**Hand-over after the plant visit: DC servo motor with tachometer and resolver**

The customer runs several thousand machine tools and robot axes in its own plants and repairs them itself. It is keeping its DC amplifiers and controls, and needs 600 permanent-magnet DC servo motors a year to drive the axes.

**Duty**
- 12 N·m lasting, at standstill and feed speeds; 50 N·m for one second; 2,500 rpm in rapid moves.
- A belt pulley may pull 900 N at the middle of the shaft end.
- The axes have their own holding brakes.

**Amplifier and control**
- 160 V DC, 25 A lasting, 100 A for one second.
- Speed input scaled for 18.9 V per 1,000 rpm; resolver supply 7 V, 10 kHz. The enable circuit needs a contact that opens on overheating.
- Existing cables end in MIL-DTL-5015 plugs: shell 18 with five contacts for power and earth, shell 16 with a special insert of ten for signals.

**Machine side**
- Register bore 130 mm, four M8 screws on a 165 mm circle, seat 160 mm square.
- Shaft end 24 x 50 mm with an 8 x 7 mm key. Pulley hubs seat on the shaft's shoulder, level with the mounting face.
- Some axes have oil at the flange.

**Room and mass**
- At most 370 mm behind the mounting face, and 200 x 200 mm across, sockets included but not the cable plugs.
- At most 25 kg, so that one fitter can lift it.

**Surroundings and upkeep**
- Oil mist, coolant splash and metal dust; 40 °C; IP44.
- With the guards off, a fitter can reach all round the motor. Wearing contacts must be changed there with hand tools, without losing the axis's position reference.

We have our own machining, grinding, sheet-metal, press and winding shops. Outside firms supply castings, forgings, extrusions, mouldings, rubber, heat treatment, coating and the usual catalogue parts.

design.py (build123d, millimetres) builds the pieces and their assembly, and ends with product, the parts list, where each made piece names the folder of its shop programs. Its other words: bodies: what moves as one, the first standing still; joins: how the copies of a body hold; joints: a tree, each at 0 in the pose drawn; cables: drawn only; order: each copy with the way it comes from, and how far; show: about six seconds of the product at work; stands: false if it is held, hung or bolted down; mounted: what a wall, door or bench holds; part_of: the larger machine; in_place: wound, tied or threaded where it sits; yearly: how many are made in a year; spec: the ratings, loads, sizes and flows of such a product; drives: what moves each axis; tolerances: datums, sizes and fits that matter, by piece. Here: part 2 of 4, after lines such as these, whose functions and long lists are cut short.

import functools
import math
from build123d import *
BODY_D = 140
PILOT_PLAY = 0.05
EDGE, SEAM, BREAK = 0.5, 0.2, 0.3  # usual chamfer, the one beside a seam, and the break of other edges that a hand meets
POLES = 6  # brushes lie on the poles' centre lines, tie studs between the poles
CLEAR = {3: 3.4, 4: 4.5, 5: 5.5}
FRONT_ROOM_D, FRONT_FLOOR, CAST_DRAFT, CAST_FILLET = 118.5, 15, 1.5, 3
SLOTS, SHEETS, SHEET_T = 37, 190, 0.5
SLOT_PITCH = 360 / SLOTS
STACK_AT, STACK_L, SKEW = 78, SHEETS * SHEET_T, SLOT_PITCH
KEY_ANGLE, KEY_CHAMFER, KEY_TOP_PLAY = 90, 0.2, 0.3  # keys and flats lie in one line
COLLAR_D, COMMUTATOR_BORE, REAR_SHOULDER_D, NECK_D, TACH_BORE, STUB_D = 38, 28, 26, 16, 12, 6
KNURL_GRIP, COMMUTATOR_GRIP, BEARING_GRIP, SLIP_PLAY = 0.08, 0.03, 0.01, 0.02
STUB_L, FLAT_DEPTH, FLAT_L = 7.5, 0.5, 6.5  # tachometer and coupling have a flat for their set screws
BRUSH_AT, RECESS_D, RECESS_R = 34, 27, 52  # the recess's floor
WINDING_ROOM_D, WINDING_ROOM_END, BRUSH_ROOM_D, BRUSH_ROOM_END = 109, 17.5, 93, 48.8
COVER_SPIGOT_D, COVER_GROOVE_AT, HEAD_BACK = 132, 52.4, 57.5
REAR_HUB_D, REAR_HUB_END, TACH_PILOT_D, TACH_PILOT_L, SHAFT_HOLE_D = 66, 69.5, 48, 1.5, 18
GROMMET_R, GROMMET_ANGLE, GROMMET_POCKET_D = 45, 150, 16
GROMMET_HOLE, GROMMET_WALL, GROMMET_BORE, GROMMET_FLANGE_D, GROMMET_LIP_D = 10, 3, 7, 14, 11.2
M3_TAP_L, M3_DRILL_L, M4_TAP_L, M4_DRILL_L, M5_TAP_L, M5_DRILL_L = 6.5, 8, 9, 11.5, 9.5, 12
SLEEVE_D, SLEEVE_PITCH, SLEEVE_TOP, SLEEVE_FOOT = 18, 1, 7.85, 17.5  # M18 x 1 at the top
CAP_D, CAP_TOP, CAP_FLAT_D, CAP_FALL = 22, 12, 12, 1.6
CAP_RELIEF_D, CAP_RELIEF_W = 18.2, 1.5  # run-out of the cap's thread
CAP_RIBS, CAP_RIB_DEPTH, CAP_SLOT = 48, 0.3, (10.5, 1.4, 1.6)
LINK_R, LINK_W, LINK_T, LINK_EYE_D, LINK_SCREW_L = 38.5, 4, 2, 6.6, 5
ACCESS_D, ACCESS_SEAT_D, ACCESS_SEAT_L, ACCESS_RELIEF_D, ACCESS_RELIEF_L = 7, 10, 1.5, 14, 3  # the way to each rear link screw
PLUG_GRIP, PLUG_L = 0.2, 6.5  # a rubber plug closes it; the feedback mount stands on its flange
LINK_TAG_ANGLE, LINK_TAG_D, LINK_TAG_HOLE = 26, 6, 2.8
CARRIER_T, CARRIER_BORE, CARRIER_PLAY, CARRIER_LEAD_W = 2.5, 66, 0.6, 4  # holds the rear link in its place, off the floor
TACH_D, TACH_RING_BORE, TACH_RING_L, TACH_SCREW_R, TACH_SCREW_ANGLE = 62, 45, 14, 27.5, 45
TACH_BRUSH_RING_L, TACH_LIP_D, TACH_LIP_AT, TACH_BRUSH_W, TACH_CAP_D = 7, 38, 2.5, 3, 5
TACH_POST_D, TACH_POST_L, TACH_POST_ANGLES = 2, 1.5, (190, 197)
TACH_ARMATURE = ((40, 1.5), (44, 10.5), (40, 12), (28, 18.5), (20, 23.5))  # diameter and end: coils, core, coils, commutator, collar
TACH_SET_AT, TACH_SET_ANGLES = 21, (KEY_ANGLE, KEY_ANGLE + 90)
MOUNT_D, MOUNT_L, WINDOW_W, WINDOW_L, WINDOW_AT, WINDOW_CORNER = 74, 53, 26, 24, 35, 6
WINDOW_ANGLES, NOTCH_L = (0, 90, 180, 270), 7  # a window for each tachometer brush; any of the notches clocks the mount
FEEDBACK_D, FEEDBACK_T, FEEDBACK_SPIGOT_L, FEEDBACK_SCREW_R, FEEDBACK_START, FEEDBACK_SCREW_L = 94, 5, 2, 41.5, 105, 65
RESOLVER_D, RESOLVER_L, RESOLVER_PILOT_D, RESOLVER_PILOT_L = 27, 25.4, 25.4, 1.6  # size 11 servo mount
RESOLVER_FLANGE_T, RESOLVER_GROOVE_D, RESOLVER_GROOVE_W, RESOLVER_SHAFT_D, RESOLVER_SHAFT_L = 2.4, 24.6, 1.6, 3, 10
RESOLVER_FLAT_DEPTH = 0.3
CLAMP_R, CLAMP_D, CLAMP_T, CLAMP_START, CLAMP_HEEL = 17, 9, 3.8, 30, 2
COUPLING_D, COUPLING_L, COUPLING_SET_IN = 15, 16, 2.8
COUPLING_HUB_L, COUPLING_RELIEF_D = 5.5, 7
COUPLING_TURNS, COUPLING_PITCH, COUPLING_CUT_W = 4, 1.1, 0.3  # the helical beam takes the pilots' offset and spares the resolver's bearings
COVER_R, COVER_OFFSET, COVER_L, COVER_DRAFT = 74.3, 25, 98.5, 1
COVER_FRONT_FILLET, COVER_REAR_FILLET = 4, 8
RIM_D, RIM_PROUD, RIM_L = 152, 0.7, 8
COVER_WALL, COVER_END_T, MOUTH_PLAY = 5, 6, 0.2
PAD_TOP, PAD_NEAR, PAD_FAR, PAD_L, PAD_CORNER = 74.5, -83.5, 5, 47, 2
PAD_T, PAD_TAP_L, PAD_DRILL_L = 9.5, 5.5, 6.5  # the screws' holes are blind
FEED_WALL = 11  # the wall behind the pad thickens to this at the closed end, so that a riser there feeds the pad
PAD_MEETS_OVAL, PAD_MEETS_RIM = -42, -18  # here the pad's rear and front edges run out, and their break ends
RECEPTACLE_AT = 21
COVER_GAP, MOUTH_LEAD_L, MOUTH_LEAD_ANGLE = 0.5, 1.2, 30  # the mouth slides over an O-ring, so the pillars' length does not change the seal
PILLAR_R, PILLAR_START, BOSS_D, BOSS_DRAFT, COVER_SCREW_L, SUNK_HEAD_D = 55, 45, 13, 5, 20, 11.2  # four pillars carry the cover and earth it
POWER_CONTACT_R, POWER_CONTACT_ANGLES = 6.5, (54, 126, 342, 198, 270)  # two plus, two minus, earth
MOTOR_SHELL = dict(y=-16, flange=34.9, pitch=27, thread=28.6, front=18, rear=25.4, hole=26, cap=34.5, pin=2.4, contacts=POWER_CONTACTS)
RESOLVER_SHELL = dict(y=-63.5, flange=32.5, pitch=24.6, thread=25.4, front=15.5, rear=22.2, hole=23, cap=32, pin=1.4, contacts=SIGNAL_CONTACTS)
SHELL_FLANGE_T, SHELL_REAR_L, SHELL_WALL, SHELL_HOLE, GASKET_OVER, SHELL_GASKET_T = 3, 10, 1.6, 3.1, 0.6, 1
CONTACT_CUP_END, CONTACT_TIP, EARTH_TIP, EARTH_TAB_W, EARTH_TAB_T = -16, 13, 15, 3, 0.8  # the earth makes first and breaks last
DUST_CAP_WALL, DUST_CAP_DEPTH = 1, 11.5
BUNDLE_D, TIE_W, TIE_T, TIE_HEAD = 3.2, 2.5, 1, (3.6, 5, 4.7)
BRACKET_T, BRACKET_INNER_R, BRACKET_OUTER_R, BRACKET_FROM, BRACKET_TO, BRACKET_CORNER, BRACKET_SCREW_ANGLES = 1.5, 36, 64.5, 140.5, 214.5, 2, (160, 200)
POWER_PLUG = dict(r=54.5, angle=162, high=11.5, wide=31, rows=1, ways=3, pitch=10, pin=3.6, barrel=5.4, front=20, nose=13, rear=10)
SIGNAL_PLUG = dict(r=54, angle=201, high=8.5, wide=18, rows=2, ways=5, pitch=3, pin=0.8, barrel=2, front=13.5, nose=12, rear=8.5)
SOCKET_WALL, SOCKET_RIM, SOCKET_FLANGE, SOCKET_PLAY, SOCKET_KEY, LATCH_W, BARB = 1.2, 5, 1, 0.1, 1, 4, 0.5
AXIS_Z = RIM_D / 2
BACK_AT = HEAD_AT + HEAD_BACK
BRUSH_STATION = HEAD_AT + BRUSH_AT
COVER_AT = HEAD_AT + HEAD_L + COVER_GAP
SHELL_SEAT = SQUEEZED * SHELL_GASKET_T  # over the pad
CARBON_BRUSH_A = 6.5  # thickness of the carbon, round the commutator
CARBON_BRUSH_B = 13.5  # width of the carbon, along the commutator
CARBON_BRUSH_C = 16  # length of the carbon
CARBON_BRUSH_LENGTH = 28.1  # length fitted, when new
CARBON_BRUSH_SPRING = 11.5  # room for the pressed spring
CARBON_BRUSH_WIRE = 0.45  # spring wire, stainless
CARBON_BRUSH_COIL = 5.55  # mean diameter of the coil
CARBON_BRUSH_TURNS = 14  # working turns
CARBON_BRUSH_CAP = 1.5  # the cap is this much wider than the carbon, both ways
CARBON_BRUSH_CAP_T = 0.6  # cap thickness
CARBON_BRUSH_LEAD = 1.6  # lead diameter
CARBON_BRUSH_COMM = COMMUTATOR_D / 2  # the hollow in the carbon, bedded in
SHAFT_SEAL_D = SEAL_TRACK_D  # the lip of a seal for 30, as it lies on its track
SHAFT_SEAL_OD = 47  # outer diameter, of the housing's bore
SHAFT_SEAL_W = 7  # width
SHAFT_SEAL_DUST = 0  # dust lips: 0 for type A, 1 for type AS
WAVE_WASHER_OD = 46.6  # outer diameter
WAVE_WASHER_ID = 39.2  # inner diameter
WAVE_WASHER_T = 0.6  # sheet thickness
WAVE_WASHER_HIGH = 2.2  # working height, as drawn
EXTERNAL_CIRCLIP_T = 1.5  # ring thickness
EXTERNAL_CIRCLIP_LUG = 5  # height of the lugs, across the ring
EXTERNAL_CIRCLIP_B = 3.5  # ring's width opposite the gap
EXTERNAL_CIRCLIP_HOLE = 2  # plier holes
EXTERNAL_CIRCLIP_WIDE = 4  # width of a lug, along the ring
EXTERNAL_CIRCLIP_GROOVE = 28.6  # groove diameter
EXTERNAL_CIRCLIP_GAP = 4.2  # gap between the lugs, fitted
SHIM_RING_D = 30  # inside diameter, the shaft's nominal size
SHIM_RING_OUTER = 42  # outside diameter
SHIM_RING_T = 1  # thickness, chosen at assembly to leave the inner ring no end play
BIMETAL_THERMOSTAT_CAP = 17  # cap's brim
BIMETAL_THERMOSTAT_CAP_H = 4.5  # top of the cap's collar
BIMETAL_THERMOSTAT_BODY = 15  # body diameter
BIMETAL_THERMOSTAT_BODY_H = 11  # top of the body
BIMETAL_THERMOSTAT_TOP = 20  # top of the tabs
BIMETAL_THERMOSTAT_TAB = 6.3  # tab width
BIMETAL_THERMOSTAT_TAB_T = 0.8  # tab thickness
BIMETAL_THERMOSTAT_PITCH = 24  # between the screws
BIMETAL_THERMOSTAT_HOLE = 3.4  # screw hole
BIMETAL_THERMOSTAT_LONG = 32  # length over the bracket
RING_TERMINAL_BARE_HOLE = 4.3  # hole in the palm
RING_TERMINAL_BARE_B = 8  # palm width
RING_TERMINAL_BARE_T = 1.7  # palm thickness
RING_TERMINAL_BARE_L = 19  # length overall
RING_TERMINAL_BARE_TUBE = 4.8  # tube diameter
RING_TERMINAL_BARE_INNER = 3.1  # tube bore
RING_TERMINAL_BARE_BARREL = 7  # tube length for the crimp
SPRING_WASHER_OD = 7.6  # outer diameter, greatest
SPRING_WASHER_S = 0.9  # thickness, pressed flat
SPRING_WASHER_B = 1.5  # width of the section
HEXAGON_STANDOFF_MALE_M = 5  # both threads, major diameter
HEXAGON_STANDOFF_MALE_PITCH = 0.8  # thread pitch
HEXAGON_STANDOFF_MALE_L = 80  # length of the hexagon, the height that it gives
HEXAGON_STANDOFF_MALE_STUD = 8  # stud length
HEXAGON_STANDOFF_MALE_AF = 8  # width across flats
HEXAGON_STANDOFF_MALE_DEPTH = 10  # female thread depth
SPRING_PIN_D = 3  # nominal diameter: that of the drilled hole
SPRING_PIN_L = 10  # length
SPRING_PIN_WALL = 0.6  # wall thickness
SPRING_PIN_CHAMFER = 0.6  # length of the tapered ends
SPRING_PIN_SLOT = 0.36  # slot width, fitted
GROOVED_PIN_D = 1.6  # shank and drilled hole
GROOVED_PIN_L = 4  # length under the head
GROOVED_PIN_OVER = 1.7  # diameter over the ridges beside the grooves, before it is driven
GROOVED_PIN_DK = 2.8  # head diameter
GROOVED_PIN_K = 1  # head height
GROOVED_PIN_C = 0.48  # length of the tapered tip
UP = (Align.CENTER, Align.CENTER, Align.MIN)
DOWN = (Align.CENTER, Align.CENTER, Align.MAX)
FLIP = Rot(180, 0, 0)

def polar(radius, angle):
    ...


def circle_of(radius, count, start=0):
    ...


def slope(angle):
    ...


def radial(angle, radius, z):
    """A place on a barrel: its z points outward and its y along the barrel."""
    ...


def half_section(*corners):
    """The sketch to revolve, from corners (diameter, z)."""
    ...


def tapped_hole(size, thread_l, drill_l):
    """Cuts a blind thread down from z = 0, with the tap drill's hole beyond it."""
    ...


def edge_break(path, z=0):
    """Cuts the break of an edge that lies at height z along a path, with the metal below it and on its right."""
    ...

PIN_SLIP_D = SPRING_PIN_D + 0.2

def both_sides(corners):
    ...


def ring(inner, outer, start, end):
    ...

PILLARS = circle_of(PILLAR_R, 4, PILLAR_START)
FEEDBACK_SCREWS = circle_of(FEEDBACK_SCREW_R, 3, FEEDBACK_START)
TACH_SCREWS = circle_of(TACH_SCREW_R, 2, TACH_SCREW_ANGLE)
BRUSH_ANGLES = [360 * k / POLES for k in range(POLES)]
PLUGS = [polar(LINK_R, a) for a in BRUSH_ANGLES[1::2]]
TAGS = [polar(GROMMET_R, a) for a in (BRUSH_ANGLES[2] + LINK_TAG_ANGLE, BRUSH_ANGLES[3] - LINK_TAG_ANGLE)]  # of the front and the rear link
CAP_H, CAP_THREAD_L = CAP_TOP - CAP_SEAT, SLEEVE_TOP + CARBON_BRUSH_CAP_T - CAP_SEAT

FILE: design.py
def cap_blank(*hollow):
    """The ribbed and slotted cap round a hollow with these corners (diameter, z)."""
    rim, inner = CAP_D / 2 - (CAP_H - CAP_FALL) * slope(1), CAP_FLAT_D / 2
    with BuildPart() as cap:
        with BuildSketch(Plane.XZ):
            with BuildLine():
                Polyline((inner, CAP_H), (0, CAP_H), (0, CAP_THREAD_L), *[(d / 2, z) for d, z in hollow], (CAP_D / 2, 0), (rim, CAP_H - CAP_FALL), (inner, CAP_H))
            make_face()
        revolve(axis=Axis.Z)
        fall = Vector(rim - inner, 0, -CAP_FALL)  # grooves between the ribs run down the crown
        with BuildPart(mode=Mode.PRIVATE) as groove:
            with BuildSketch(Plane(origin=Vector(inner, 0, CAP_H) + 0.08 * fall, x_dir=(0, 1, 0), z_dir=(1, 0, 0))):
                Polygon((0, -CAP_RIB_DEPTH), (1.2 * CAP_RIB_DEPTH, 0.4 * CAP_RIB_DEPTH), (-1.2 * CAP_RIB_DEPTH, 0.4 * CAP_RIB_DEPTH), align=None)
            extrude(amount=fall.length, dir=fall)
        with PolarLocations(0, CAP_RIBS, 180 / CAP_RIBS):
            add(groove.part, mode=Mode.SUBTRACT)
        with BuildSketch(Plane.XY.offset(CAP_H)):
            SlotOverall(*CAP_SLOT[:2])
        extrude(amount=-CAP_SLOT[2], taper=3, mode=Mode.SUBTRACT)
    return cap.part


def make_brush_cap():
    with BuildPart() as cap:
        add(cap_blank((SLEEVE_D, CAP_THREAD_L), (SLEEVE_D, 0)))
        with Locations((0, 0, CAP_THREAD_L)):
            Cylinder(CAP_RELIEF_D / 2, CAP_RELIEF_W, align=DOWN, mode=Mode.SUBTRACT)
    return cap.part


def link_outline():
    with BuildSketch() as outline:
        with BuildLine():
            middle = CenterArc((0, 0), LINK_R, -BRUSH_ANGLES[2], BRUSH_ANGLES[4], mode=Mode.PRIVATE)
        SlotArc(middle, LINK_W)
        with PolarLocations(LINK_R, POLES // 2):
            Circle(LINK_EYE_D / 2)
            Circle(CLEAR[3] / 2, mode=Mode.SUBTRACT)
        with PolarLocations(GROMMET_R, 1, LINK_TAG_ANGLE):  # solder tag for the lead
            Circle(LINK_TAG_D / 2)
            Rectangle(GROMMET_R - LINK_R, LINK_TAG_D, align=(Align.MAX, Align.CENTER))
            Circle(LINK_TAG_HOLE / 2, mode=Mode.SUBTRACT)
    return outline.sketch


def make_brush_link():
    with BuildPart() as link:  # insulated with epoxy powder, all but its eyes and tag
        extrude(link_outline(), amount=LINK_T)
    return link.part


def make_link_carrier():
    with BuildPart() as carrier:
        with BuildSketch():
            Circle((BRUSH_ROOM_D - CARRIER_PLAY) / 2)
            with Locations(*TAGS):  # this tongue clocks it in the leads' pocket
                Circle((GROMMET_POCKET_D - CARRIER_PLAY) / 2)
            with PolarLocations(GROMMET_R, 1, GROMMET_ANGLE):  # for both leads
                SlotCenterToCenter(math.dist(*TAGS), CARRIER_LEAD_W, rotation=90, mode=Mode.SUBTRACT)
            Circle(CARRIER_BORE / 2, mode=Mode.SUBTRACT)
            with Locations(*PLUGS):
                Circle(ACCESS_D / 2, mode=Mode.SUBTRACT)
        extrude(amount=CARRIER_T)
    return carrier.part


def make_access_plug():
    flange, shank = ACCESS_SEAT_D - PLUG_GRIP, ACCESS_D + PLUG_GRIP
    with BuildPart() as plug:
        revolve(half_section((0, 0), (flange, 0), (flange, -ACCESS_SEAT_L), (shank, -ACCESS_SEAT_L), (shank, 2 * EDGE - PLUG_L), (shank - 2 * EDGE, -PLUG_L), (0, -PLUG_L)), Axis.Z)
    return plug.part


# ---------------------------------------------------------------- Feedback


def make_tach_magnet_ring():
    with BuildPart() as field:
        revolve(ring(TACH_RING_BORE, TACH_D, 0, TACH_RING_L), Axis.Z)
        Cylinder(TACH_PILOT_D / 2, TACH_PILOT_L + EDGE, align=UP, mode=Mode.SUBTRACT)
        with Locations((0, 0, TACH_RING_L)):
            with Locations(*TACH_SCREWS):
                Hole(CLEAR[3] / 2)
            with PolarLocations(TACH_SCREW_R, 2, -TACH_SCREW_ANGLE):
                Hole(3 / 2, M3_TAP_L)
            with PolarLocations(TACH_RING_BORE / 2, 4, 45):  # gaps between its four poles
                Box(2, 10, TACH_RING_L, align=DOWN, mode=Mode.SUBTRACT)
    return field.part


def make_tach_armature():
    with BuildPart() as armature:
        for (d, end), start in zip(TACH_ARMATURE, [0, *[z for _, z in TACH_ARMATURE]]):
            revolve(ring(TACH_BORE, d, start, end), Axis.Z)
        with Locations(*[radial(a, 0, TACH_SET_AT) for a in TACH_SET_ANGLES]):
            Cylinder(3 / 2, TACH_D, align=UP, mode=Mode.SUBTRACT)
    return armature.part


def make_tach_brush_ring():
    with BuildPart() as carrier:
        revolve(half_section((TACH_RING_BORE, 0), (TACH_D, 0), (TACH_D, TACH_BRUSH_RING_L), (TACH_LIP_D, TACH_BRUSH_RING_L), (TACH_LIP_D, TACH_LIP_AT), (TACH_RING_BORE, TACH_LIP_AT)), Axis.Z)
        with Locations(*[radial(a, TACH_D / 2, TACH_LIP_AT + TACH_BRUSH_W / 2) for a in WINDOW_ANGLES]):  # four silver-graphite brushes, each behind a slotted cap
            Box(TACH_BRUSH_W, TACH_BRUSH_W, (TACH_D - TACH_BORE) / 2, align=DOWN)
            Cylinder(TACH_CAP_D / 2, 4 * EDGE)
            with Locations((0, 0, 2 * EDGE)):
                Box(TACH_CAP_D, 0.6, EDGE, align=DOWN, mode=Mode.SUBTRACT)
        Cylinder(TACH_ARMATURE[3][0] / 2, TACH_BRUSH_RING_L, align=UP, mode=Mode.SUBTRACT)
        with Locations(*TACH_SCREWS):
            Hole(3.2)
        with PolarLocations(TACH_SCREW_R, 2, -TACH_SCREW_ANGLE):
            Hole(CLEAR[3] / 2)
        with Locations(*[radial(a, TACH_D / 2, TACH_BRUSH_RING_L / 2) for a in TACH_POST_ANGLES]):
            Cylinder(TACH_POST_D / 2, 2 * TACH_POST_L)
    return carrier.part


MOUNT_BORE = [(REAR_HUB_D + 2 * EDGE, MOUNT_L), (REAR_HUB_D, MOUNT_L - EDGE), (REAR_HUB_D, EDGE), (REAR_HUB_D + 2 * EDGE, 0)]


def make_feedback_mount():
    with BuildPart() as mount:
        revolve(half_section(*MOUNT_BORE, (MOUNT_D, 0), (MOUNT_D, MOUNT_L)), Axis.Z)
        with BuildSketch(*[Plane(radial(a, 0, WINDOW_AT)) for a in WINDOW_ANGLES]):  # for the tachometer's brushes and leads, and the coupling's screw
            RectangleRounded(WINDOW_W, WINDOW_L, WINDOW_CORNER)
        extrude(amount=MOUNT_D, mode=Mode.SUBTRACT)
        with BuildSketch(*[Plane(radial(a, 0, 0)) for a in WINDOW_ANGLES]):
            SlotOverall(2 * NOTCH_L, PIN_SLIP_D, rotation=90)
        extrude(amount=MOUNT_D, mode=Mode.SUBTRACT)
    return mount.part


FEEDBACK_OUTSIDE = [(REAR_HUB_D - PILOT_PLAY - 2 * EDGE, -FEEDBACK_SPIGOT_L), (REAR_HUB_D - PILOT_PLAY, EDGE - FEEDBACK_SPIGOT_L), (REAR_HUB_D - PILOT_PLAY, 0),
                    (FEEDBACK_D - 2 * EDGE, 0), (FEEDBACK_D, EDGE), (FEEDBACK_D, FEEDBACK_T)]
FEEDBACK_BORE = [(RESOLVER_PILOT_D + EDGE, FEEDBACK_T), (RESOLVER_PILOT_D, FEEDBACK_T - EDGE / 2), (RESOLVER_PILOT_D, -FEEDBACK_SPIGOT_L)]
BRACKET_SCREWS = [polar(FEEDBACK_SCREW_R, a) for a in BRACKET_SCREW_ANGLES]


def make_feedback_plate():
    with BuildPart() as plate:
        revolve(half_section(*FEEDBACK_OUTSIDE, *FEEDBACK_BORE), Axis.Z)
        with Locations(*FEEDBACK_SCREWS):
            Hole(CLEAR[4] / 2)
        with Locations(*circle_of(CLAMP_R, 3, CLAMP_START), *BRACKET_SCREWS):
            Hole(3 / 2)
    return plate.part


def make_resolver_body():
    groove, pilot = RESOLVER_FLANGE_T + RESOLVER_GROOVE_W, RESOLVER_PILOT_D - SLIP_PLAY
    with BuildPart() as body:
        revolve(half_section((0, RESOLVER_L), (RESOLVER_D, RESOLVER_L), (RESOLVER_D, groove), (RESOLVER_GROOVE_D, groove), (RESOLVER_GROOVE_D, RESOLVER_FLANGE_T), (RESOLVER_D, RESOLVER_FLANGE_T),
                             (RESOLVER_D, 0), (pilot, 0), (pilot, -RESOLVER_PILOT_L), (0, -RESOLVER_PILOT_L)), Axis.Z)
        Hole(RESOLVER_SHAFT_D / 2 + PILOT_PLAY, RESOLVER_L - 2)
    return body.part


RESOLVER_FLAT = (RESOLVER_SHAFT_D - SLIP_PLAY) / 2 - RESOLVER_FLAT_DEPTH


def make_resolver_shaft():
    with BuildPart() as shaft:
        with Locations((0, 0, -RESOLVER_SHAFT_L)):
            Cylinder((RESOLVER_SHAFT_D - SLIP_PLAY) / 2, RESOLVER_SHAFT_L + RESOLVER_L - 2.1, align=UP)
        with Locations(radial(0, RESOLVER_FLAT, FLAT_L / 2 - RESOLVER_SHAFT_L)):
            Box(RESOLVER_SHAFT_D, FLAT_L, RESOLVER_SHAFT_D, align=UP, mode=Mode.SUBTRACT)
    return shaft.part


def make_servo_clamp():
    with BuildPart() as clamp:
        Cylinder(CLAMP_D / 2, CLAMP_T, align=UP)
        Hole(3.2 / 2)
        with Locations((-CLAMP_R, 0)):
            Cylinder(RESOLVER_D / 2 + 0.1, RESOLVER_FLANGE_T, align=UP, mode=Mode.SUBTRACT)  # its lip lies on the resolver's flange
            Cylinder(CLAMP_R + CLAMP_D / 2 - CLAMP_HEEL, EDGE, align=UP, mode=Mode.SUBTRACT)  # it stands on its heel alone, so the screw presses the lip
    return clamp.part


def make_coupling():
    rear_hub, start = COUPLING_L - COUPLING_HUB_L, (COUPLING_L - COUPLING_TURNS * COUPLING_PITCH) / 2
    with BuildPart() as cut:  # one turn
        with BuildLine():
            Helix(COUPLING_PITCH, COUPLING_PITCH, COUPLING_D / 2)
        with BuildSketch(Plane.XZ):
            with Locations((COUPLING_D / 2, 0)):
                Rectangle(COUPLING_D - STUB_D, COUPLING_CUT_W)
        sweep(is_frenet=True)
    with BuildPart() as coupling:
        revolve(half_section((STUB_D, 0), (COUPLING_D, 0), (COUPLING_D, COUPLING_L), (RESOLVER_SHAFT_D, COUPLING_L), (RESOLVER_SHAFT_D, rear_hub), (COUPLING_RELIEF_D, rear_hub),
                             (COUPLING_RELIEF_D, COUPLING_HUB_L), (STUB_D, COUPLING_HUB_L)), Axis.Z)
        for k in range(COUPLING_TURNS):
            with Locations(Pos(0, 0, start + k * COUPLING_PITCH) * Rot(0, 0, 180)):  # it ends opposite the set screws
                add(cut.part, mode=Mode.SUBTRACT)
        with Locations(*[radial(0, 0, z) for z in (COUPLING_SET_IN, COUPLING_L - COUPLING_SET_IN)]):
            Cylinder(3 / 2, COUPLING_D, align=UP, mode=Mode.SUBTRACT)
    return coupling.part


# ---------------------------------------------------------------- Inner plugs


def on_bracket(plug):
    """Where a socket sits in the bracket: x points outward, z toward its plug."""
    return Rot(0, 0, plug["angle"]) * Pos(plug["r"], 0)


def ways_of(plug):
    """The contacts' places, column by column, the outer one first."""
    return [(plug["pitch"] * ((plug["rows"] - 1) / 2 - row), plug["pitch"] * (way - (plug["ways"] - 1) / 2)) for way in range(plug["ways"]) for row in range(plug["rows"])]


def make_plug_bracket():
    with BuildPart() as bracket:
        with BuildSketch() as outline:
            Circle(BRACKET_OUTER_R)
            Circle(BRACKET_INNER_R, mode=Mode.SUBTRACT)
            Polygon((0, 0), polar(BODY_D, BRACKET_FROM), polar(BODY_D, BRACKET_TO), align=None, mode=Mode.INTERSECT)
            fillet(outline.vertices(), BRACKET_CORNER)
            with Locations(*BRACKET_SCREWS):
                Circle(CLEAR[3] / 2, mode=Mode.SUBTRACT)
            for plug in (POWER_PLUG, SIGNAL_PLUG):
                with Locations(on_bracket(plug)):
                    Rectangle(plug["high"] + 2 * SOCKET_PLAY, plug["wide"] + 2 * SOCKET_PLAY, mode=Mode.SUBTRACT)
        extrude(amount=BRACKET_T)
    return bracket.part


def keyed_nose(plug, inset):
    """A plug's nose, or its room in the socket; the cut corner lets it in one way only."""
    with BuildSketch(Plane.XY.offset(SOCKET_RIM)) as nose:
        Rectangle(plug["high"] - 2 * inset, plug["wide"] - 2 * inset)
        chamfer(nose.vertices().group_by(Axis.X)[0].sort_by(Axis.Y)[0], SOCKET_KEY)
    return nose.sketch


def make_inner_socket(plug):
    x, y, arm = plug["high"] / 2, plug["wide"] / 2, plug["nose"] - SOCKET_RIM - BRACKET_T
    with BuildPart() as socket:
        with Locations((0, 0, SOCKET_RIM)):
            Box(plug["high"], plug["wide"], SOCKET_RIM + plug["front"], align=DOWN)
        Box(plug["high"] + 2 * SOCKET_FLANGE, plug["wide"] + 2 * SOCKET_FLANGE, SOCKET_FLANGE, align=UP)
        with BuildSketch(Plane.YZ):  # two barbs catch under the bracket
            for side in (-1, 1):
                Polygon(*[(side * y, -BRACKET_T), (side * (y + SOCKET_PLAY + BARB), -BRACKET_T), (side * y, -BRACKET_T - 6 * BARB)][::-side], align=None)
        extrude(amount=LATCH_W / 2, both=True)
        with BuildSketch(Plane.XZ):  # the catch for the plug's latch
            Polygon((x, SOCKET_RIM / 2), (x + SOCKET_PLAY + BARB, SOCKET_RIM / 2), (x, SOCKET_RIM / 2 + 3 * BARB), align=None)
        extrude(amount=LATCH_W / 2, both=True)
        extrude(keyed_nose(plug, SOCKET_WALL), amount=-plug["nose"], mode=Mode.SUBTRACT)
        with BuildSketch(Plane.XZ):  # a slit frees each barb's arm from the wall
            with Locations((0, SOCKET_RIM - plug["nose"])):
                Rectangle(LATCH_W + 2 * BARB, arm + BARB, align=(Align.CENTER, Align.MIN))
                Rectangle(LATCH_W, arm, align=(Align.CENTER, Align.MIN), mode=Mode.SUBTRACT)
        extrude(amount=plug["wide"], both=True, mode=Mode.SUBTRACT)
        with Locations(*ways_of(plug)):
            Hole(plug["barrel"] / 2)
    return socket.part


def make_inner_plug(plug):
    x, hook, tip, root = plug["high"] / 2, SOCKET_RIM / 2, SOCKET_FLANGE + SOCKET_PLAY, plug["rear"] - SOCKET_WALL
    arm = x + 2 * SOCKET_PLAY + BARB
    with BuildPart() as body:
        with Locations((0, 0, SOCKET_RIM)):
            Box(plug["high"], plug["wide"], plug["rear"] - SOCKET_RIM, align=UP)
        extrude(keyed_nose(plug, SOCKET_WALL + SOCKET_PLAY), amount=SOCKET_PLAY - plug["nose"])
        with BuildSketch(Plane.XZ):  # the latch
            Polygon((x, plug["rear"]), (x, root), (arm, root), (arm, hook), (x + SOCKET_PLAY, hook), (arm, tip), (arm + SOCKET_FLANGE, tip), (arm + SOCKET_FLANGE, plug["rear"]), align=None)
        extrude(amount=LATCH_W / 2, both=True)
        with Locations(*ways_of(plug)):
            Hole(plug["barrel"] / 2)
    return body.part


def make_socket_contact(plug):
    floor = SOCKET_RIM - plug["nose"]
    with BuildPart() as contact:  # a crimp barrel and a pin
        revolve(half_section((0, -plug["front"]), (plug["barrel"], -plug["front"]), (plug["barrel"], floor), (plug["pin"], floor), (plug["pin"], 0), (0, 0)), Axis.Z)
    return contact.part


def make_plug_contact(plug):
    mouth = SOCKET_RIM - plug["nose"] + EDGE
    with BuildPart() as contact:  # a crimp barrel and a sprung sleeve, drawn as a plain one
        revolve(half_section((0, plug["rear"]), (plug["barrel"], plug["rear"]), (plug["barrel"], mouth), (plug["pin"], mouth), (plug["pin"], EDGE), (0, EDGE)), Axis.Z)
    return contact.part


# ---------------------------------------------------------------- Cover and receptacles

COVER_PARTING = RIM_PROUD + COVER_FRONT_FILLET
MOUTH_LEAD_D = COVER_SPIGOT_D + 2 * MOUTH_LEAD_L * slope(MOUTH_LEAD_ANGLE)
BOSS_AT = BACK_AT + HEXAGON_STANDOFF_MALE_L - COVER_AT
RIM_FACE_D = RIM_D - 2 * COVER_PARTING * slope(2)
RIM_FLAT = math.sqrt((RIM_FACE_D / 2) ** 2 - PAD_TOP**2)  # half the width of the flat that the pad's plane cuts on the rim
PAD_PLANE = Plane(origin=(0, PAD_TOP, 0), x_dir=(1, 0, 0), z_dir=(0, 1, 0))


def oval_radius(z):
    return COVER_R - (z - COVER_PARTING) * slope(COVER_DRAFT)


def oval(z, inset=0):
    with BuildSketch(Plane.XY.offset(z)) as section:
        with Locations((-COVER_OFFSET / 2, 0)):
            SlotCenterToCenter(COVER_OFFSET, 2 * (oval_radius(z) - inset))
    return section.sketch


def pad_section(z, inset, far, top):
    lean = inset + (z - COVER_PARTING) * slope(COVER_DRAFT)
    with BuildSketch(Plane.XY.offset(z)) as section:
        Polygon((PAD_NEAR + lean, 0), (far - lean, 0), (far - lean, top), (PAD_NEAR + lean, top), align=None)
    return section.sketch


@functools.cache
def cover_outside():
    """The cover as cast, solid, with its pad still too high."""
    high = PAD_TOP + 4 * CAST_FILLET
    with BuildPart() as pad:
        loft([pad_section(z, 0, PAD_FAR, high) for z in (RIM_PROUD, PAD_L)])
        fillet(pad.faces().sort_by(Axis.Z)[-1].edges().filter_by(Axis.Y), PAD_CORNER + CAST_FILLET / 2)
    with BuildPart() as outside:
        loft([oval(RIM_PROUD), oval(COVER_L)], ruled=True)
        fillet(outside.faces().sort_by(Axis.Z)[-1].edges(), COVER_REAR_FILLET)
        add(pad.part)
        fillet([e for e in outside.edges(Select.NEW) if e.center().Z > 2 * RIM_PROUD], CAST_FILLET)
        fillet([e for e in outside.faces().sort_by(Axis.Z)[0].edges() if e.center().Y < high - 1], COVER_FRONT_FILLET)
        revolve(half_section((0, 0), (RIM_FACE_D, 0), (RIM_D, COVER_PARTING), (2 * COVER_R - 2, RIM_L), (0, RIM_L)), Axis.Z)
    return outside.part


@functools.cache
def cover_room(boss_at=BOSS_AT):
    """The cored room, with a flat ceiling under the pad, the wall that feeds it, and a boss for each pillar."""
    floor, end, ceiling = RIM_PROUD + COVER_WALL, COVER_L - COVER_END_T, PAD_TOP - PAD_T
    with BuildPart() as room:
        loft([oval(z, COVER_WALL) for z in (floor, end)], ruled=True)
        fillet(room.edges().group_by(Axis.Z)[0], CAST_FILLET)
        with BuildSketch(Plane.YZ):
            Polygon((ceiling, 0), (PAD_TOP, 0), (PAD_TOP, end), (oval_radius(end) - FEED_WALL, end), (ceiling, PAD_L - 2 * COVER_WALL), align=None)
        extrude(amount=COVER_R, both=True, mode=Mode.SUBTRACT)
        fillet(room.edges().group_by(Axis.Z)[-1], CAST_FILLET)
        with Locations(*[(*p, end) for p in PILLARS]):
            Cone(BOSS_D / 2 - (BOSS_AT - boss_at) * slope(BOSS_DRAFT), BOSS_D / 2 + (end - BOSS_AT) * slope(BOSS_DRAFT), end - boss_at, align=DOWN, mode=Mode.SUBTRACT)
        fillet([edge for root in room.faces().sort_by(Axis.Z)[-1].inner_wires() for edge in root.edges()], CAST_FILLET - 1)
        with BuildPart() as pocket:
            loft([pad_section(z, COVER_WALL - 1, -COVER_OFFSET + 2 * COVER_WALL, ceiling) for z in (floor, PAD_L - COVER_WALL)])
            fillet(pocket.edges(), CAST_FILLET - 1)
    return room.part


def shell_screws(shell):
    return [(x * shell["pitch"] / 2, y * shell["pitch"] / 2) for x in (-1, 1) for y in (-1, 1)]


def on_pad(shell):
    """Where a receptacle sits on the cover: z points out of the pad, x along the motor."""
    return Location(Plane(origin=(shell["y"], PAD_TOP, RECEPTACLE_AT), x_dir=(0, 0, 1), z_dir=(0, 1, 0)))


def pad_edges(out=0):
    """The pad's square edges in its plane, clockwise: from the oval round the near end to the rim, and along the rim's flat; or lines so far outside them."""
    rear, front = [(PAD_NEAR + (z - COVER_PARTING) * slope(COVER_DRAFT) - out, -z + way * out) for z, way in ((PAD_L, -1), (RIM_PROUD, 1))]
    with BuildLine() as near:
        FilletPolyline((PAD_MEETS_OVAL, rear[1]), rear, front, (PAD_MEETS_RIM, front[1]), radius=(PAD_CORNER + CAST_FILLET / 2 + out, COVER_FRONT_FILLET + out))
    with BuildLine() as flat:
        Line((-RIM_FLAT, out), (RIM_FLAT, out))
    return near.wire(), flat.wire()


def make_cover():
    with BuildPart() as cover:
        add(cover_outside())
        split(bisect_by=Plane(origin=(0, PAD_TOP, 0), z_dir=(0, -1, 0)))
        for path in pad_edges():
            with Locations(PAD_PLANE):
                add(edge_break(path), mode=Mode.SUBTRACT)
        revolve(half_section((RIM_FACE_D - 2 * BREAK, 0), (RIM_FACE_D + 2 * BREAK, 0), (RIM_FACE_D + 2 * BREAK, 2 * BREAK)), Axis.Z, mode=Mode.SUBTRACT)
        add(cover_room(), mode=Mode.SUBTRACT)
        revolve(half_section((0, 0), (MOUTH_LEAD_D, 0), (COVER_SPIGOT_D, MOUTH_LEAD_L), (COVER_SPIGOT_D, RIM_L), (0, RIM_L)), Axis.Z, mode=Mode.SUBTRACT)
        with Locations(*[(*p, COVER_L) for p in PILLARS]):
            CounterSinkHole(CLEAR[5] / 2, SUNK_HEAD_D / 2, COVER_L - BOSS_AT, 90)
        for shell in (MOTOR_SHELL, RESOLVER_SHELL):
            with Locations(on_pad(shell)):
                Hole(shell["hole"] / 2, PAD_T + 1)
                with Locations(*shell_screws(shell)):
                    add(tapped_hole(2.5, PAD_TAP_L, PAD_DRILL_L), mode=Mode.SUBTRACT)
    return cover.part


def flange_outline(shell, over, bore):
    with BuildSketch() as outline:
        RectangleRounded(shell["flange"] + 2 * over, shell["flange"] + 2 * over, (shell["flange"] - shell["pitch"]) / 2 + over)
        Circle(bore / 2, mode=Mode.SUBTRACT)
        with Locations(*shell_screws(shell)):
            Circle(SHELL_HOLE / 2, mode=Mode.SUBTRACT)
    return outline.sketch


def make_motor_receptacle_gasket():
    with BuildPart() as gasket:
        extrude(flange_outline(MOTOR_SHELL, GASKET_OVER, MOTOR_SHELL["hole"]), amount=SHELL_GASKET_T)
    return gasket.part


def make_resolver_receptacle_gasket():
    with BuildPart() as gasket:
        extrude(flange_outline(RESOLVER_SHELL, GASKET_OVER, RESOLVER_SHELL["hole"]), amount=SHELL_GASKET_T)
    return gasket.part

def make_receptacle_shell(shell):
    thread, top, bore = shell["thread"], SHELL_FLANGE_T + shell["front"], shell["rear"] - 2 * SHELL_WALL
    crests = [c for k in range(3) for c in ((thread - 1.4, SHELL_FLANGE_T + 2 + 1.4 * k), (thread, SHELL_FLANGE_T + 2.7 + 1.4 * k))]  # UNEF turns that the dust cap leaves bare
    with BuildPart() as body:
        extrude(flange_outline(shell, 0, bore), amount=SHELL_FLANGE_T)
        revolve(half_section((bore, -SHELL_REAR_L), (shell["rear"], -SHELL_REAR_L), (shell["rear"], 0), (thread, 0), (thread, SHELL_FLANGE_T), (thread - 1.4, SHELL_FLANGE_T + 0.7), *crests,
                             (thread, top - EDGE), (thread - 2 * EDGE, top), (bore, top)), Axis.Z)
        with Locations((bore / 2, 0, SHELL_FLANGE_T + 1)):
            Box(2, 1.6, shell["front"] - 2, align=UP)  # polarising key
    return body.part


def make_receptacle_insert(shell):
    with BuildPart() as insert:
        revolve(half_section((0, -SHELL_REAR_L), (shell["rear"] - 2 * SHELL_WALL, -SHELL_REAR_L), (shell["rear"] - 2 * SHELL_WALL, SHELL_FLANGE_T), (0, SHELL_FLANGE_T)), Axis.Z)
        with Locations(*shell["contacts"]):
            Hole(shell["pin"] / 2)
    return insert.part


def make_contact(d, tip=CONTACT_TIP):
    with BuildPart() as contact:
        revolve(half_section((0, CONTACT_CUP_END), (1.6 * d, CONTACT_CUP_END), (1.6 * d, -SHELL_REAR_L), (d, -SHELL_REAR_L), (d, tip - d / 3), (d / 3, tip), (0, tip)), Axis.Z)
    return contact.part


def make_earth_contact():
    with BuildPart() as contact:
        add(make_contact(MOTOR_SHELL["pin"], EARTH_TIP))
        with Locations((0, 0, -SHELL_REAR_L)):  # this tab bonds the shell to it
            Box(EARTH_TAB_W, MOTOR_SHELL["rear"] / 2 - POWER_CONTACT_R, EARTH_TAB_T, align=(Align.CENTER, Align.MAX, Align.MAX))
    return contact.part


def make_dust_cap(shell):
    bore, outer = shell["thread"], shell["thread"] + 2 * DUST_CAP_WALL
    with BuildPart() as cap:
        revolve(half_section((0, 0), (bore, 0), (bore, -DUST_CAP_DEPTH), (outer, -DUST_CAP_DEPTH), (outer + 0.4, 0), (shell["cap"], DUST_CAP_WALL / 2), (shell["cap"], DUST_CAP_WALL - 0.2),
                             (shell["cap"] - 0.6, DUST_CAP_WALL), (5, DUST_CAP_WALL), (4, DUST_CAP_WALL - 0.2), (0, DUST_CAP_WALL - 0.2)), Axis.Z)
    return cap.part


# ---------------------------------------------------------------- Fasteners and seals

CAP_HEADS = {3: (5.5, 2.5), 4: (7, 3)}  # ISO 4762: head, key
SET_KEYS = {3: 1.5}  # ISO 4026


def make_cap_screw(size, length):
    head, key = CAP_HEADS[size]
    with BuildPart() as screw:
        revolve(half_section((0, -length), (0.76 * size, -length), (size, 0.12 * size - length), (size, 0), (head, 0), (head, 0.9 * size), (head - 0.16 * size, size), (0, size)), Axis.Z)
        with BuildSketch(Plane.XY.offset(size)):
            RegularPolygon(key / 2, 6, major_radius=False)
        extrude(amount=-0.55 * size, mode=Mode.SUBTRACT)
    return screw.part


def make_set_screw(size, length):
    with BuildPart() as screw:
        revolve(half_section((0, -length), (0.76 * size, -length), (size, 0.12 * size - length), (size, 0), (0, 0)), Axis.Z)
        with BuildSketch():
            RegularPolygon(SET_KEYS[size] / 2, 6, major_radius=False)
        extrude(amount=-0.45 * size, mode=Mode.SUBTRACT)
    return screw.part


def make_button_screw():
    with BuildPart() as screw:  # ISO 7380 M3
        with BuildSketch(Plane.XZ):
            with BuildLine():
                Polyline((1.3, 1.65), (0, 1.65), (0, -LINK_SCREW_L), (1.15, -LINK_SCREW_L), (1.5, 0.35 - LINK_SCREW_L), (1.5, 0), (2.85, 0), (2.85, 0.4))
                RadiusArc((1.3, 1.65), (2.85, 0.4), 3.5)
            make_face()
        revolve(axis=Axis.Z)
        with BuildSketch(Plane.XY.offset(1.65)):
            RegularPolygon(2 / 2, 6, major_radius=False)
        extrude(amount=-1.1, mode=Mode.SUBTRACT)
    return screw.part


def make_countersunk_screw():
    with BuildPart() as screw:  # ISO 10642 M5
        revolve(half_section((0, -COVER_SCREW_L), (4, -COVER_SCREW_L), (5, 0.5 - COVER_SCREW_L), (5, (5 - SUNK_HEAD_D) / 2), (SUNK_HEAD_D, 0), (0, 0)), Axis.Z)
        with BuildSketch():
            RegularPolygon(3 / 2, 6, major_radius=False)
        extrude(amount=-2.2, mode=Mode.SUBTRACT)
    return screw.part


def make_slotted_screw():
    with BuildPart() as screw:  # ISO 1580 M2.5 x 8
        Cylinder(2.5, 1.5, align=UP)
        fillet(screw.edges().sort_by(Axis.Z)[-1], 0.8)
        Cylinder(1.25, 8, align=DOWN)
        with Locations((0, 0, 1.5)):
            Box(6, 0.7, 0.7, align=DOWN, mode=Mode.SUBTRACT)
    return screw.part


def make_nut():
    with BuildPart() as nut:  # ISO 7040 M5, with a nylon insert
        with BuildSketch():
            RegularPolygon(8 / 2, 6, major_radius=False)
        extrude(amount=4.7)
        revolve(half_section((5, 0), (7.8, 0), (9.4, 0.5), (9.4, 4.2), (7.8, 4.7), (5, 4.7)), Axis.Z, mode=Mode.INTERSECT)
        revolve(half_section((5, 4.7), (7.5, 4.7), (7.5, 5.6), (6.4, 6.2), (5, 6.2)), Axis.Z)
    return nut.part


def make_washer(bore, outside, thickness):
    with BuildPart() as washer:
        revolve(ring(bore, outside, 0, thickness), Axis.Z)
    return washer.part


def make_grommet():
    with BuildPart() as grommet:  # its tapered lip snaps in behind the wall
        revolve(half_section((GROMMET_BORE, 2), (GROMMET_FLANGE_D, 2), (GROMMET_FLANGE_D, 0), (GROMMET_HOLE, 0), (GROMMET_HOLE, -GROMMET_WALL), (GROMMET_LIP_D, -GROMMET_WALL),
                             (GROMMET_HOLE - 1, -GROMMET_WALL - 2.5), (GROMMET_BORE, -GROMMET_WALL - 2.5)), Axis.Z)
        fillet(grommet.faces().sort_by(Axis.Z)[-1].edges(), 0.8)
    return grommet.part


def make_lead_tie():
    """Drawn tight round a pillar and, on the pillar's +x flat, a bundle of leads."""
    flat = HEXAGON_STANDOFF_MALE_AF / 2
    corner = flat / math.cos(math.radians(30))
    with BuildPart() as tie:
        with BuildSketch():
            with BuildSketch() as tied:
                Polygon(*both_sides([(-flat, corner / 2), (0, corner), (flat + BUNDLE_D + 0.2, BUNDLE_D / 2 + 0.2)]), align=None)
                fillet(tied.vertices().group_by(Axis.X)[-1], BUNDLE_D / 2)
            offset(amount=TIE_T)
            add(tied.sketch, mode=Mode.SUBTRACT)
        extrude(amount=TIE_W / 2, both=True)
        with Locations((-flat - TIE_T / 2, 0)):
            Box(*TIE_HEAD, align=(Align.MAX, Align.CENTER, Align.CENTER))
    return tie.part


def make_o_ring(bore, cord):
    with BuildPart() as seal:
        Torus((bore + cord) / 2, cord / 2)
    return seal.part


# ---------------------------------------------------------------- Catalogue parts


def make_carbon_brush_cap():
    with BuildPart() as cap:
        Box(CARBON_BRUSH_A + CARBON_BRUSH_CAP, CARBON_BRUSH_B + CARBON_BRUSH_CAP, CARBON_BRUSH_CAP_T, align=(Align.CENTER, Align.CENTER, Align.MIN))
        fillet(cap.edges().filter_by(Axis.Z), 1)
        Cylinder(CARBON_BRUSH_LEAD / 2 + 0.4, CARBON_BRUSH_CAP_T + 1, align=(Align.CENTER, Align.CENTER, Align.MIN))  # rivet that grips the lead
    return cap.part


def make_carbon_brush_spring():
    rise = CARBON_BRUSH_SPRING - CARBON_BRUSH_WIRE - 0.1
    with BuildPart() as spring:
        with BuildLine():
            coil = Helix(rise / CARBON_BRUSH_TURNS, rise, CARBON_BRUSH_COIL / 2, center=(0, 0, CARBON_BRUSH_CAP_T + 0.05 + CARBON_BRUSH_WIRE / 2))
        with BuildSketch(Plane(origin=coil @ 0, z_dir=coil % 0)):
            Circle(CARBON_BRUSH_WIRE / 2)
        sweep(is_frenet=True)
    return spring.part


def make_carbon_brush_lead():
    with BuildPart() as lead:
        with Locations((0, 0, CARBON_BRUSH_CAP_T + 1)):
            Cylinder(CARBON_BRUSH_LEAD / 2, CARBON_BRUSH_SPRING - 1, align=(Align.CENTER, Align.CENTER, Align.MIN))  # slack for the wear isn't drawn
    return lead.part


def make_carbon_brush_carbon():
    with BuildPart() as carbon:
        with Locations((0, 0, CARBON_BRUSH_LENGTH)):
            Box(CARBON_BRUSH_A, CARBON_BRUSH_B, CARBON_BRUSH_C, align=(Align.CENTER, Align.CENTER, Align.MAX))
        chamfer(carbon.faces().sort_by(Axis.Z)[0].edges(), 0.5)
        with Locations(Location((0, 0, CARBON_BRUSH_LENGTH + math.sqrt(CARBON_BRUSH_COMM**2 - CARBON_BRUSH_A**2 / 4)), (90, 0, 0))):
            Cylinder(CARBON_BRUSH_COMM, 2 * CARBON_BRUSH_B, mode=Mode.SUBTRACT)  # hollow that fits the commutator
    return carbon.part


def make_shaft_seal_seal():
    r, h, w = SHAFT_SEAL_D / 2, (SHAFT_SEAL_OD - SHAFT_SEAL_D) / 2, SHAFT_SEAL_W  # h is the room between shaft and housing
    ring = [(0.93, 0), (1, 0.1), (1, 0.9), (0.93, 1), (0.76, 1), (0.72, 0.95), (0.72, 0.28)]
    # the lip touches the shaft at 0.72 of the width: steep (45 deg) on the oil side, shallow (25 deg) on the air side
    lip = [(0.3, 0.28), (0.25, 0.42), (0.3, 0.56), (0.3, 0.76), (0.36, 0.8), (0.36, 0.88), (0.3, 0.95), (0.23, 0.95), (0, 0.72), (0.205, 0.28), (0.22, 0)]
    with BuildPart() as seal:
        with BuildSketch(Plane.XZ):
            with BuildLine():
                Polyline(*[(r + a * h, b * w) for a, b in ring], *[(r + a * w, b * w) for a, b in lip], close=True)
            make_face()
            with Locations((r + 0.34 * w, 0.66 * w)):
                Circle(0.07 * w)  # the garter spring, in its groove, a little to the air side of the edge
            if SHAFT_SEAL_DUST:
                with BuildLine():
                    Polyline(*[(r + a * w, b * w) for a, b in [(0.25, 0.02), (0.25, 0.2), (0, 0.1), (0, 0.04)]], close=True)
                make_face()
        revolve(axis=Axis.Z)
    return seal.part


def wave_washer_helper(radius):
    turns = [math.radians(10 * i) for i in range(36)]
    wave = (WAVE_WASHER_HIGH - WAVE_WASHER_T) / 2
    return Edge.make_spline([(radius * math.cos(a), radius * math.sin(a), wave + wave * math.cos(3 * a)) for a in turns], periodic=True)


def make_wave_washer_washer():
    with BuildPart() as washer:
        sheet = Face.make_surface_from_curves(wave_washer_helper(WAVE_WASHER_ID / 2), wave_washer_helper(WAVE_WASHER_OD / 2))  # the waved underside
        extrude(sheet, amount=WAVE_WASHER_T, dir=(0, 0, 1))
    return washer.part


def make_parallel_key(size):
    with BuildPart() as key:
        with BuildSketch():
            SlotOverall(size["length"], size["width"])
        extrude(amount=size["height"])
        chamfer(key.faces().sort_by(Axis.Z)[0].edges() + key.faces().sort_by(Axis.Z)[-1].edges(), KEY_CHAMFER)
    return key.part


def make_external_circlip_ring():
    inner = EXTERNAL_CIRCLIP_GROOVE / 2  # it sits on the groove's floor
    across = EXTERNAL_CIRCLIP_GAP / 2 + EXTERNAL_CIRCLIP_WIDE / 2  # from the middle to a plier hole
    with BuildPart() as ring:
        with BuildSketch() as flat:
            with Locations((0, 0.2 * EXTERNAL_CIRCLIP_B)):
                Circle(inner + 0.8 * EXTERNAL_CIRCLIP_B)  # off centre: the ring thins towards its lugs
            with Locations((-across, -0.6 * inner), (across, -0.6 * inner)):
                Rectangle(EXTERNAL_CIRCLIP_WIDE, inner + EXTERNAL_CIRCLIP_LUG, align=(Align.CENTER, Align.MAX))
            Circle(inner + EXTERNAL_CIRCLIP_LUG, mode=Mode.INTERSECT)
            Circle(inner, mode=Mode.SUBTRACT)
            Rectangle(EXTERNAL_CIRCLIP_GAP, inner + 2 * EXTERNAL_CIRCLIP_LUG, align=(Align.CENTER, Align.MAX), mode=Mode.SUBTRACT)
            fillet(flat.vertices(), 0.15 * EXTERNAL_CIRCLIP_B)
            down = math.sqrt((inner + EXTERNAL_CIRCLIP_LUG - EXTERNAL_CIRCLIP_HOLE) ** 2 - across**2)
            with Locations((-across, -down), (across, -down)):
                Circle(EXTERNAL_CIRCLIP_HOLE / 2, mode=Mode.SUBTRACT)  # for the pliers
        extrude(amount=EXTERNAL_CIRCLIP_T)
    return ring.part


def make_shim_ring_ring():
    with BuildPart() as ring:
        with BuildSketch():
            Circle(SHIM_RING_OUTER / 2)
            Circle(SHIM_RING_D / 2 + 0.03, mode=Mode.SUBTRACT)  # the hole runs a little over the shaft
        extrude(amount=SHIM_RING_T)
    return ring.part


def make_bimetal_thermostat_body():
    with BuildPart() as body:
        with Locations((0, 0, 0.6)):
            Cylinder(BIMETAL_THERMOSTAT_BODY / 2 - 0.5, BIMETAL_THERMOSTAT_BODY_H - 0.6, align=(Align.CENTER, Align.CENTER, Align.MIN))
        with Locations((0, 0, BIMETAL_THERMOSTAT_CAP_H)):
            Cylinder(BIMETAL_THERMOSTAT_BODY / 2, BIMETAL_THERMOSTAT_BODY_H - BIMETAL_THERMOSTAT_CAP_H, align=(Align.CENTER, Align.CENTER, Align.MIN))
        fillet(body.edges().group_by(Axis.Z)[-1], 0.4)
        with Locations((0, 0, BIMETAL_THERMOSTAT_BODY_H)):
            Box(1.6, BIMETAL_THERMOSTAT_BODY - 2, 3, align=(Align.CENTER, Align.CENTER, Align.CENTER))  # the rib between the tabs
    return body.part


def make_bimetal_thermostat_cap():
    with BuildPart() as cap:
        Cylinder(BIMETAL_THERMOSTAT_CAP / 2, 1.5, align=(Align.CENTER, Align.CENTER, Align.MIN))
        fillet(cap.edges().group_by(Axis.Z)[0], 0.5)
        Cylinder(BIMETAL_THERMOSTAT_BODY / 2 - 0.1, BIMETAL_THERMOSTAT_CAP_H, align=(Align.CENTER, Align.CENTER, Align.MIN))  # the collar, crimped on the body
        with Locations((0, 0, 0.6)):
            Cylinder(BIMETAL_THERMOSTAT_BODY / 2 - 0.5, BIMETAL_THERMOSTAT_CAP_H, align=(Align.CENTER, Align.CENTER, Align.MIN), mode=Mode.SUBTRACT)
    return cap.part


def make_bimetal_thermostat_bracket():
    a, b, c = BIMETAL_THERMOSTAT_CAP / 2 + 0.1, BIMETAL_THERMOSTAT_CAP / 2 + 0.3, BIMETAL_THERMOSTAT_LONG / 2
    with BuildPart() as bracket:
        with BuildSketch(Plane.XZ):  # seen from the side: the ring lies on the brim, the ears step down to the surface
            with BuildLine():
                Polyline((-c, 0.1), (-b, 0.1), (-a, 1.5), (a, 1.5), (b, 0.1), (c, 0.1), (c, 0.7), (b + 0.45, 0.7), (a + 0.45, 2.1), (-a - 0.45, 2.1), (-b - 0.45, 0.7), (-c, 0.7), close=True)
            make_face()
        extrude(amount=15, both=True)
        with BuildSketch():
            with BuildSketch(mode=Mode.PRIVATE) as rounds:
                Circle(BIMETAL_THERMOSTAT_CAP / 2 + 1.6)
                with Locations((-BIMETAL_THERMOSTAT_PITCH / 2, 0), (BIMETAL_THERMOSTAT_PITCH / 2, 0)):
                    Circle((BIMETAL_THERMOSTAT_LONG - BIMETAL_THERMOSTAT_PITCH) / 2)
            make_hull(rounds.sketch.edges())
            Circle(BIMETAL_THERMOSTAT_BODY / 2 + 0.1, mode=Mode.SUBTRACT)
            with Locations((-BIMETAL_THERMOSTAT_PITCH / 2, 0), (BIMETAL_THERMOSTAT_PITCH / 2, 0)):
                Circle(BIMETAL_THERMOSTAT_HOLE / 2, mode=Mode.SUBTRACT)
        extrude(amount=5, mode=Mode.INTERSECT)
    return bracket.part


def make_bimetal_thermostat_tabs():
    with BuildPart() as tabs:
        for s in (-1, 1):
            with Locations((s * 3.9, 0, BIMETAL_THERMOSTAT_BODY_H + BIMETAL_THERMOSTAT_TAB_T / 2)):
                Box(5, BIMETAL_THERMOSTAT_TAB, BIMETAL_THERMOSTAT_TAB_T)
            with Locations((s * 3.4, 0, BIMETAL_THERMOSTAT_BODY_H)):
                Cylinder(1.5, 1.5, align=(Align.CENTER, Align.CENTER, Align.MIN))  # rivet
            with Locations((s * (6.4 - BIMETAL_THERMOSTAT_TAB_T / 2), 0, BIMETAL_THERMOSTAT_BODY_H)):
                Box(BIMETAL_THERMOSTAT_TAB_T, BIMETAL_THERMOSTAT_TAB, BIMETAL_THERMOSTAT_TOP - BIMETAL_THERMOSTAT_BODY_H, align=(Align.CENTER, Align.CENTER, Align.MIN))
            with Locations(Location((s * 6, 0, BIMETAL_THERMOSTAT_TOP - 4), (0, 90, 0))):
                Cylinder(0.9, 3, mode=Mode.SUBTRACT)  # the receptacle snaps in this hole
        chamfer(tabs.edges().group_by(Axis.Z)[-1].filter_by(Axis.X), 1)
    return tabs.part


def make_ring_terminal_bare_lug():
    end = RING_TERMINAL_BARE_L - RING_TERMINAL_BARE_B / 2
    with BuildPart() as lug:
        with BuildSketch():
            Circle(RING_TERMINAL_BARE_B / 2)
            with Locations((RING_TERMINAL_BARE_B / 4, 0)):
                Rectangle(RING_TERMINAL_BARE_B / 2 + 0.2, RING_TERMINAL_BARE_B)
            Circle(RING_TERMINAL_BARE_HOLE / 2, mode=Mode.SUBTRACT)
        extrude(amount=RING_TERMINAL_BARE_T)
        with BuildSketch(Plane.YZ.offset(RING_TERMINAL_BARE_B / 2)):  # the flat palm opens into the tube
            with Locations((0, RING_TERMINAL_BARE_T / 2)):
                RectangleRounded(RING_TERMINAL_BARE_B, RING_TERMINAL_BARE_T, 0.2 * RING_TERMINAL_BARE_T)
        with BuildSketch(Plane.YZ.offset(end - RING_TERMINAL_BARE_BARREL)):
            with Locations((0, RING_TERMINAL_BARE_TUBE / 2)):
                RectangleRounded(RING_TERMINAL_BARE_TUBE, RING_TERMINAL_BARE_TUBE, RING_TERMINAL_BARE_TUBE / 2 - 0.02)  # as good as round
        loft()
        with BuildSketch(Plane.YZ.offset(end - RING_TERMINAL_BARE_BARREL)):
            with Locations((0, RING_TERMINAL_BARE_TUBE / 2)):
                Circle(RING_TERMINAL_BARE_TUBE / 2)
        extrude(amount=RING_TERMINAL_BARE_BARREL)
        with BuildSketch(Plane.YZ.offset(end)):
            with Locations((0, RING_TERMINAL_BARE_TUBE / 2)):
                Circle(RING_TERMINAL_BARE_INNER / 2)
        extrude(amount=-RING_TERMINAL_BARE_BARREL, mode=Mode.SUBTRACT)
        with Locations((end - RING_TERMINAL_BARE_BARREL + 1.3, 0, RING_TERMINAL_BARE_TUBE)):
            Cylinder(0.8, RING_TERMINAL_BARE_TUBE, mode=Mode.SUBTRACT)  # to see that the wire is home
    return lug.part


def make_spring_washer_washer():
    with BuildPart() as washer:
        Cylinder(SPRING_WASHER_OD / 2, SPRING_WASHER_S, align=(Align.CENTER, Align.CENTER, Align.MIN))
        Cylinder(SPRING_WASHER_OD / 2 - SPRING_WASHER_B, 3 * SPRING_WASHER_S, mode=Mode.SUBTRACT)
        with Locations(Location((SPRING_WASHER_OD / 2, 0, SPRING_WASHER_S / 2), (30, 0, 0))):  # the slanting split
            Box(SPRING_WASHER_OD / 2, 0.12 * SPRING_WASHER_B + 0.1, 4 * SPRING_WASHER_S, mode=Mode.SUBTRACT)
    return washer.part


def make_hexagon_standoff_male_standoff():
    up, down = (Align.CENTER, Align.CENTER, Align.MIN), (Align.CENTER, Align.CENTER, Align.MAX)
    with BuildPart() as standoff:
        Cylinder(0.59 * HEXAGON_STANDOFF_MALE_AF, HEXAGON_STANDOFF_MALE_L, align=up)
        chamfer(standoff.edges().filter_by(GeomType.CIRCLE), 0.08 * HEXAGON_STANDOFF_MALE_AF)  # turned ends, which cut the hexagon's corners
        with BuildSketch():
            RegularPolygon(HEXAGON_STANDOFF_MALE_AF / 2, 6, major_radius=False, rotation=30)
        extrude(amount=HEXAGON_STANDOFF_MALE_L, mode=Mode.INTERSECT)
        with Locations((0, 0, HEXAGON_STANDOFF_MALE_L)):
            Cylinder(HEXAGON_STANDOFF_MALE_M / 2, HEXAGON_STANDOFF_MALE_DEPTH, align=down, mode=Mode.SUBTRACT)  # female thread, at its major diameter
        Cylinder(HEXAGON_STANDOFF_MALE_M / 2 - 0.65 * HEXAGON_STANDOFF_MALE_PITCH, 1.5 * HEXAGON_STANDOFF_MALE_PITCH, align=down)  # undercut
        with Locations((0, 0, -1.5 * HEXAGON_STANDOFF_MALE_PITCH)):
            Cylinder(HEXAGON_STANDOFF_MALE_M / 2, HEXAGON_STANDOFF_MALE_STUD - 1.5 * HEXAGON_STANDOFF_MALE_PITCH, align=down)  # stud
        chamfer(standoff.edges().group_by(Axis.Z)[0], 0.6 * HEXAGON_STANDOFF_MALE_PITCH)
    return standoff.part


def make_spring_pin_pin():
    with BuildPart() as pin:
        with Locations((0, 0, -SPRING_PIN_L / 2)):
            Cylinder(SPRING_PIN_D / 2, SPRING_PIN_L)
            chamfer(pin.edges().filter_by(GeomType.CIRCLE), SPRING_PIN_CHAMFER, 0.5 * SPRING_PIN_WALL)
            Cylinder(SPRING_PIN_D / 2 - SPRING_PIN_WALL, SPRING_PIN_L, mode=Mode.SUBTRACT)
        with Locations((0, -SPRING_PIN_D / 2, -SPRING_PIN_L / 2)):
            Box(SPRING_PIN_SLOT, SPRING_PIN_D, SPRING_PIN_L, mode=Mode.SUBTRACT)
    return pin.part


def make_grooved_pin_pin():
    with BuildPart() as pin:
        with BuildSketch():
            Circle(GROOVED_PIN_D / 2)
            for side in (-17, 17):  # a ridge stands up on both sides of each groove
                with PolarLocations(GROOVED_PIN_OVER / 2 - 0.07 * GROOVED_PIN_D, 3, start_angle=side - 90):
                    Circle(0.07 * GROOVED_PIN_D)
            with PolarLocations(GROOVED_PIN_D / 2, 3, start_angle=-90):
                Rectangle(0.2 * GROOVED_PIN_D, 0.2 * GROOVED_PIN_D, rotation=45, mode=Mode.SUBTRACT)
        extrude(amount=-(GROOVED_PIN_L - GROOVED_PIN_C))
        with Locations((0, 0, -GROOVED_PIN_L + GROOVED_PIN_C / 2)):
            Cone(0.38 * GROOVED_PIN_D, 0.49 * GROOVED_PIN_D, GROOVED_PIN_C)
        with BuildSketch(Plane.XZ):
            with BuildLine():
                TangentArc((0, GROOVED_PIN_K), (GROOVED_PIN_DK / 2, 0), tangent=(1, 0))
                Polyline((GROOVED_PIN_DK / 2, 0), (0, 0), (0, GROOVED_PIN_K))
            make_face()
        revolve(axis=Axis.Z)
    return pin.part


# ---------------------------------------------------------------- Places


def at(station, turn=0, spot=(0, 0)):
    return Pos(0, 0, AXIS_Z) * Location(Plane.YZ) * Pos(*spot, station) * Rot(0, 0, turn)


def point(y, height, station):
    return [station, y, AXIS_Z + height]


def on_brush(k, out=0):
    """Cartridges 1, 3 and 5 are positive and have their lugs forward; the others have them rearward."""
    return at(0) * radial(BRUSH_ANGLES[k], RECESS_R + out, BRUSH_STATION) * Rot(0, 0, 180 * (1 - k % 2))


def on_shell(shell, height=0):
    return at(COVER_AT) * on_pad(shell) * Pos(0, 0, SHELL_SEAT + height)


def in_keyway(d, key):
    return at(0) * radial(KEY_ANGLE, d / 2 - key["sunk"], key["at"]) * Rot(0, 0, 90)


BRUSH_OUT = SLEEVE_TOP + CARBON_BRUSH_CAP_T
BRUSH_PLACES = [on_brush(k, BRUSH_OUT) * FLIP for k in range(POLES)]
SLOT_PLACES = [at(STACK_AT, k * SLOT_PITCH) for k in range(SLOTS)]
STACK_END = STACK_AT + STACK_L
SHELLS = (MOTOR_SHELL, RESOLVER_SHELL)
SHELL_SLOT_TURNS = (20, 140, 5, 50, 10, 125, 50, 30)
COVER_BACK = COVER_AT + COVER_L
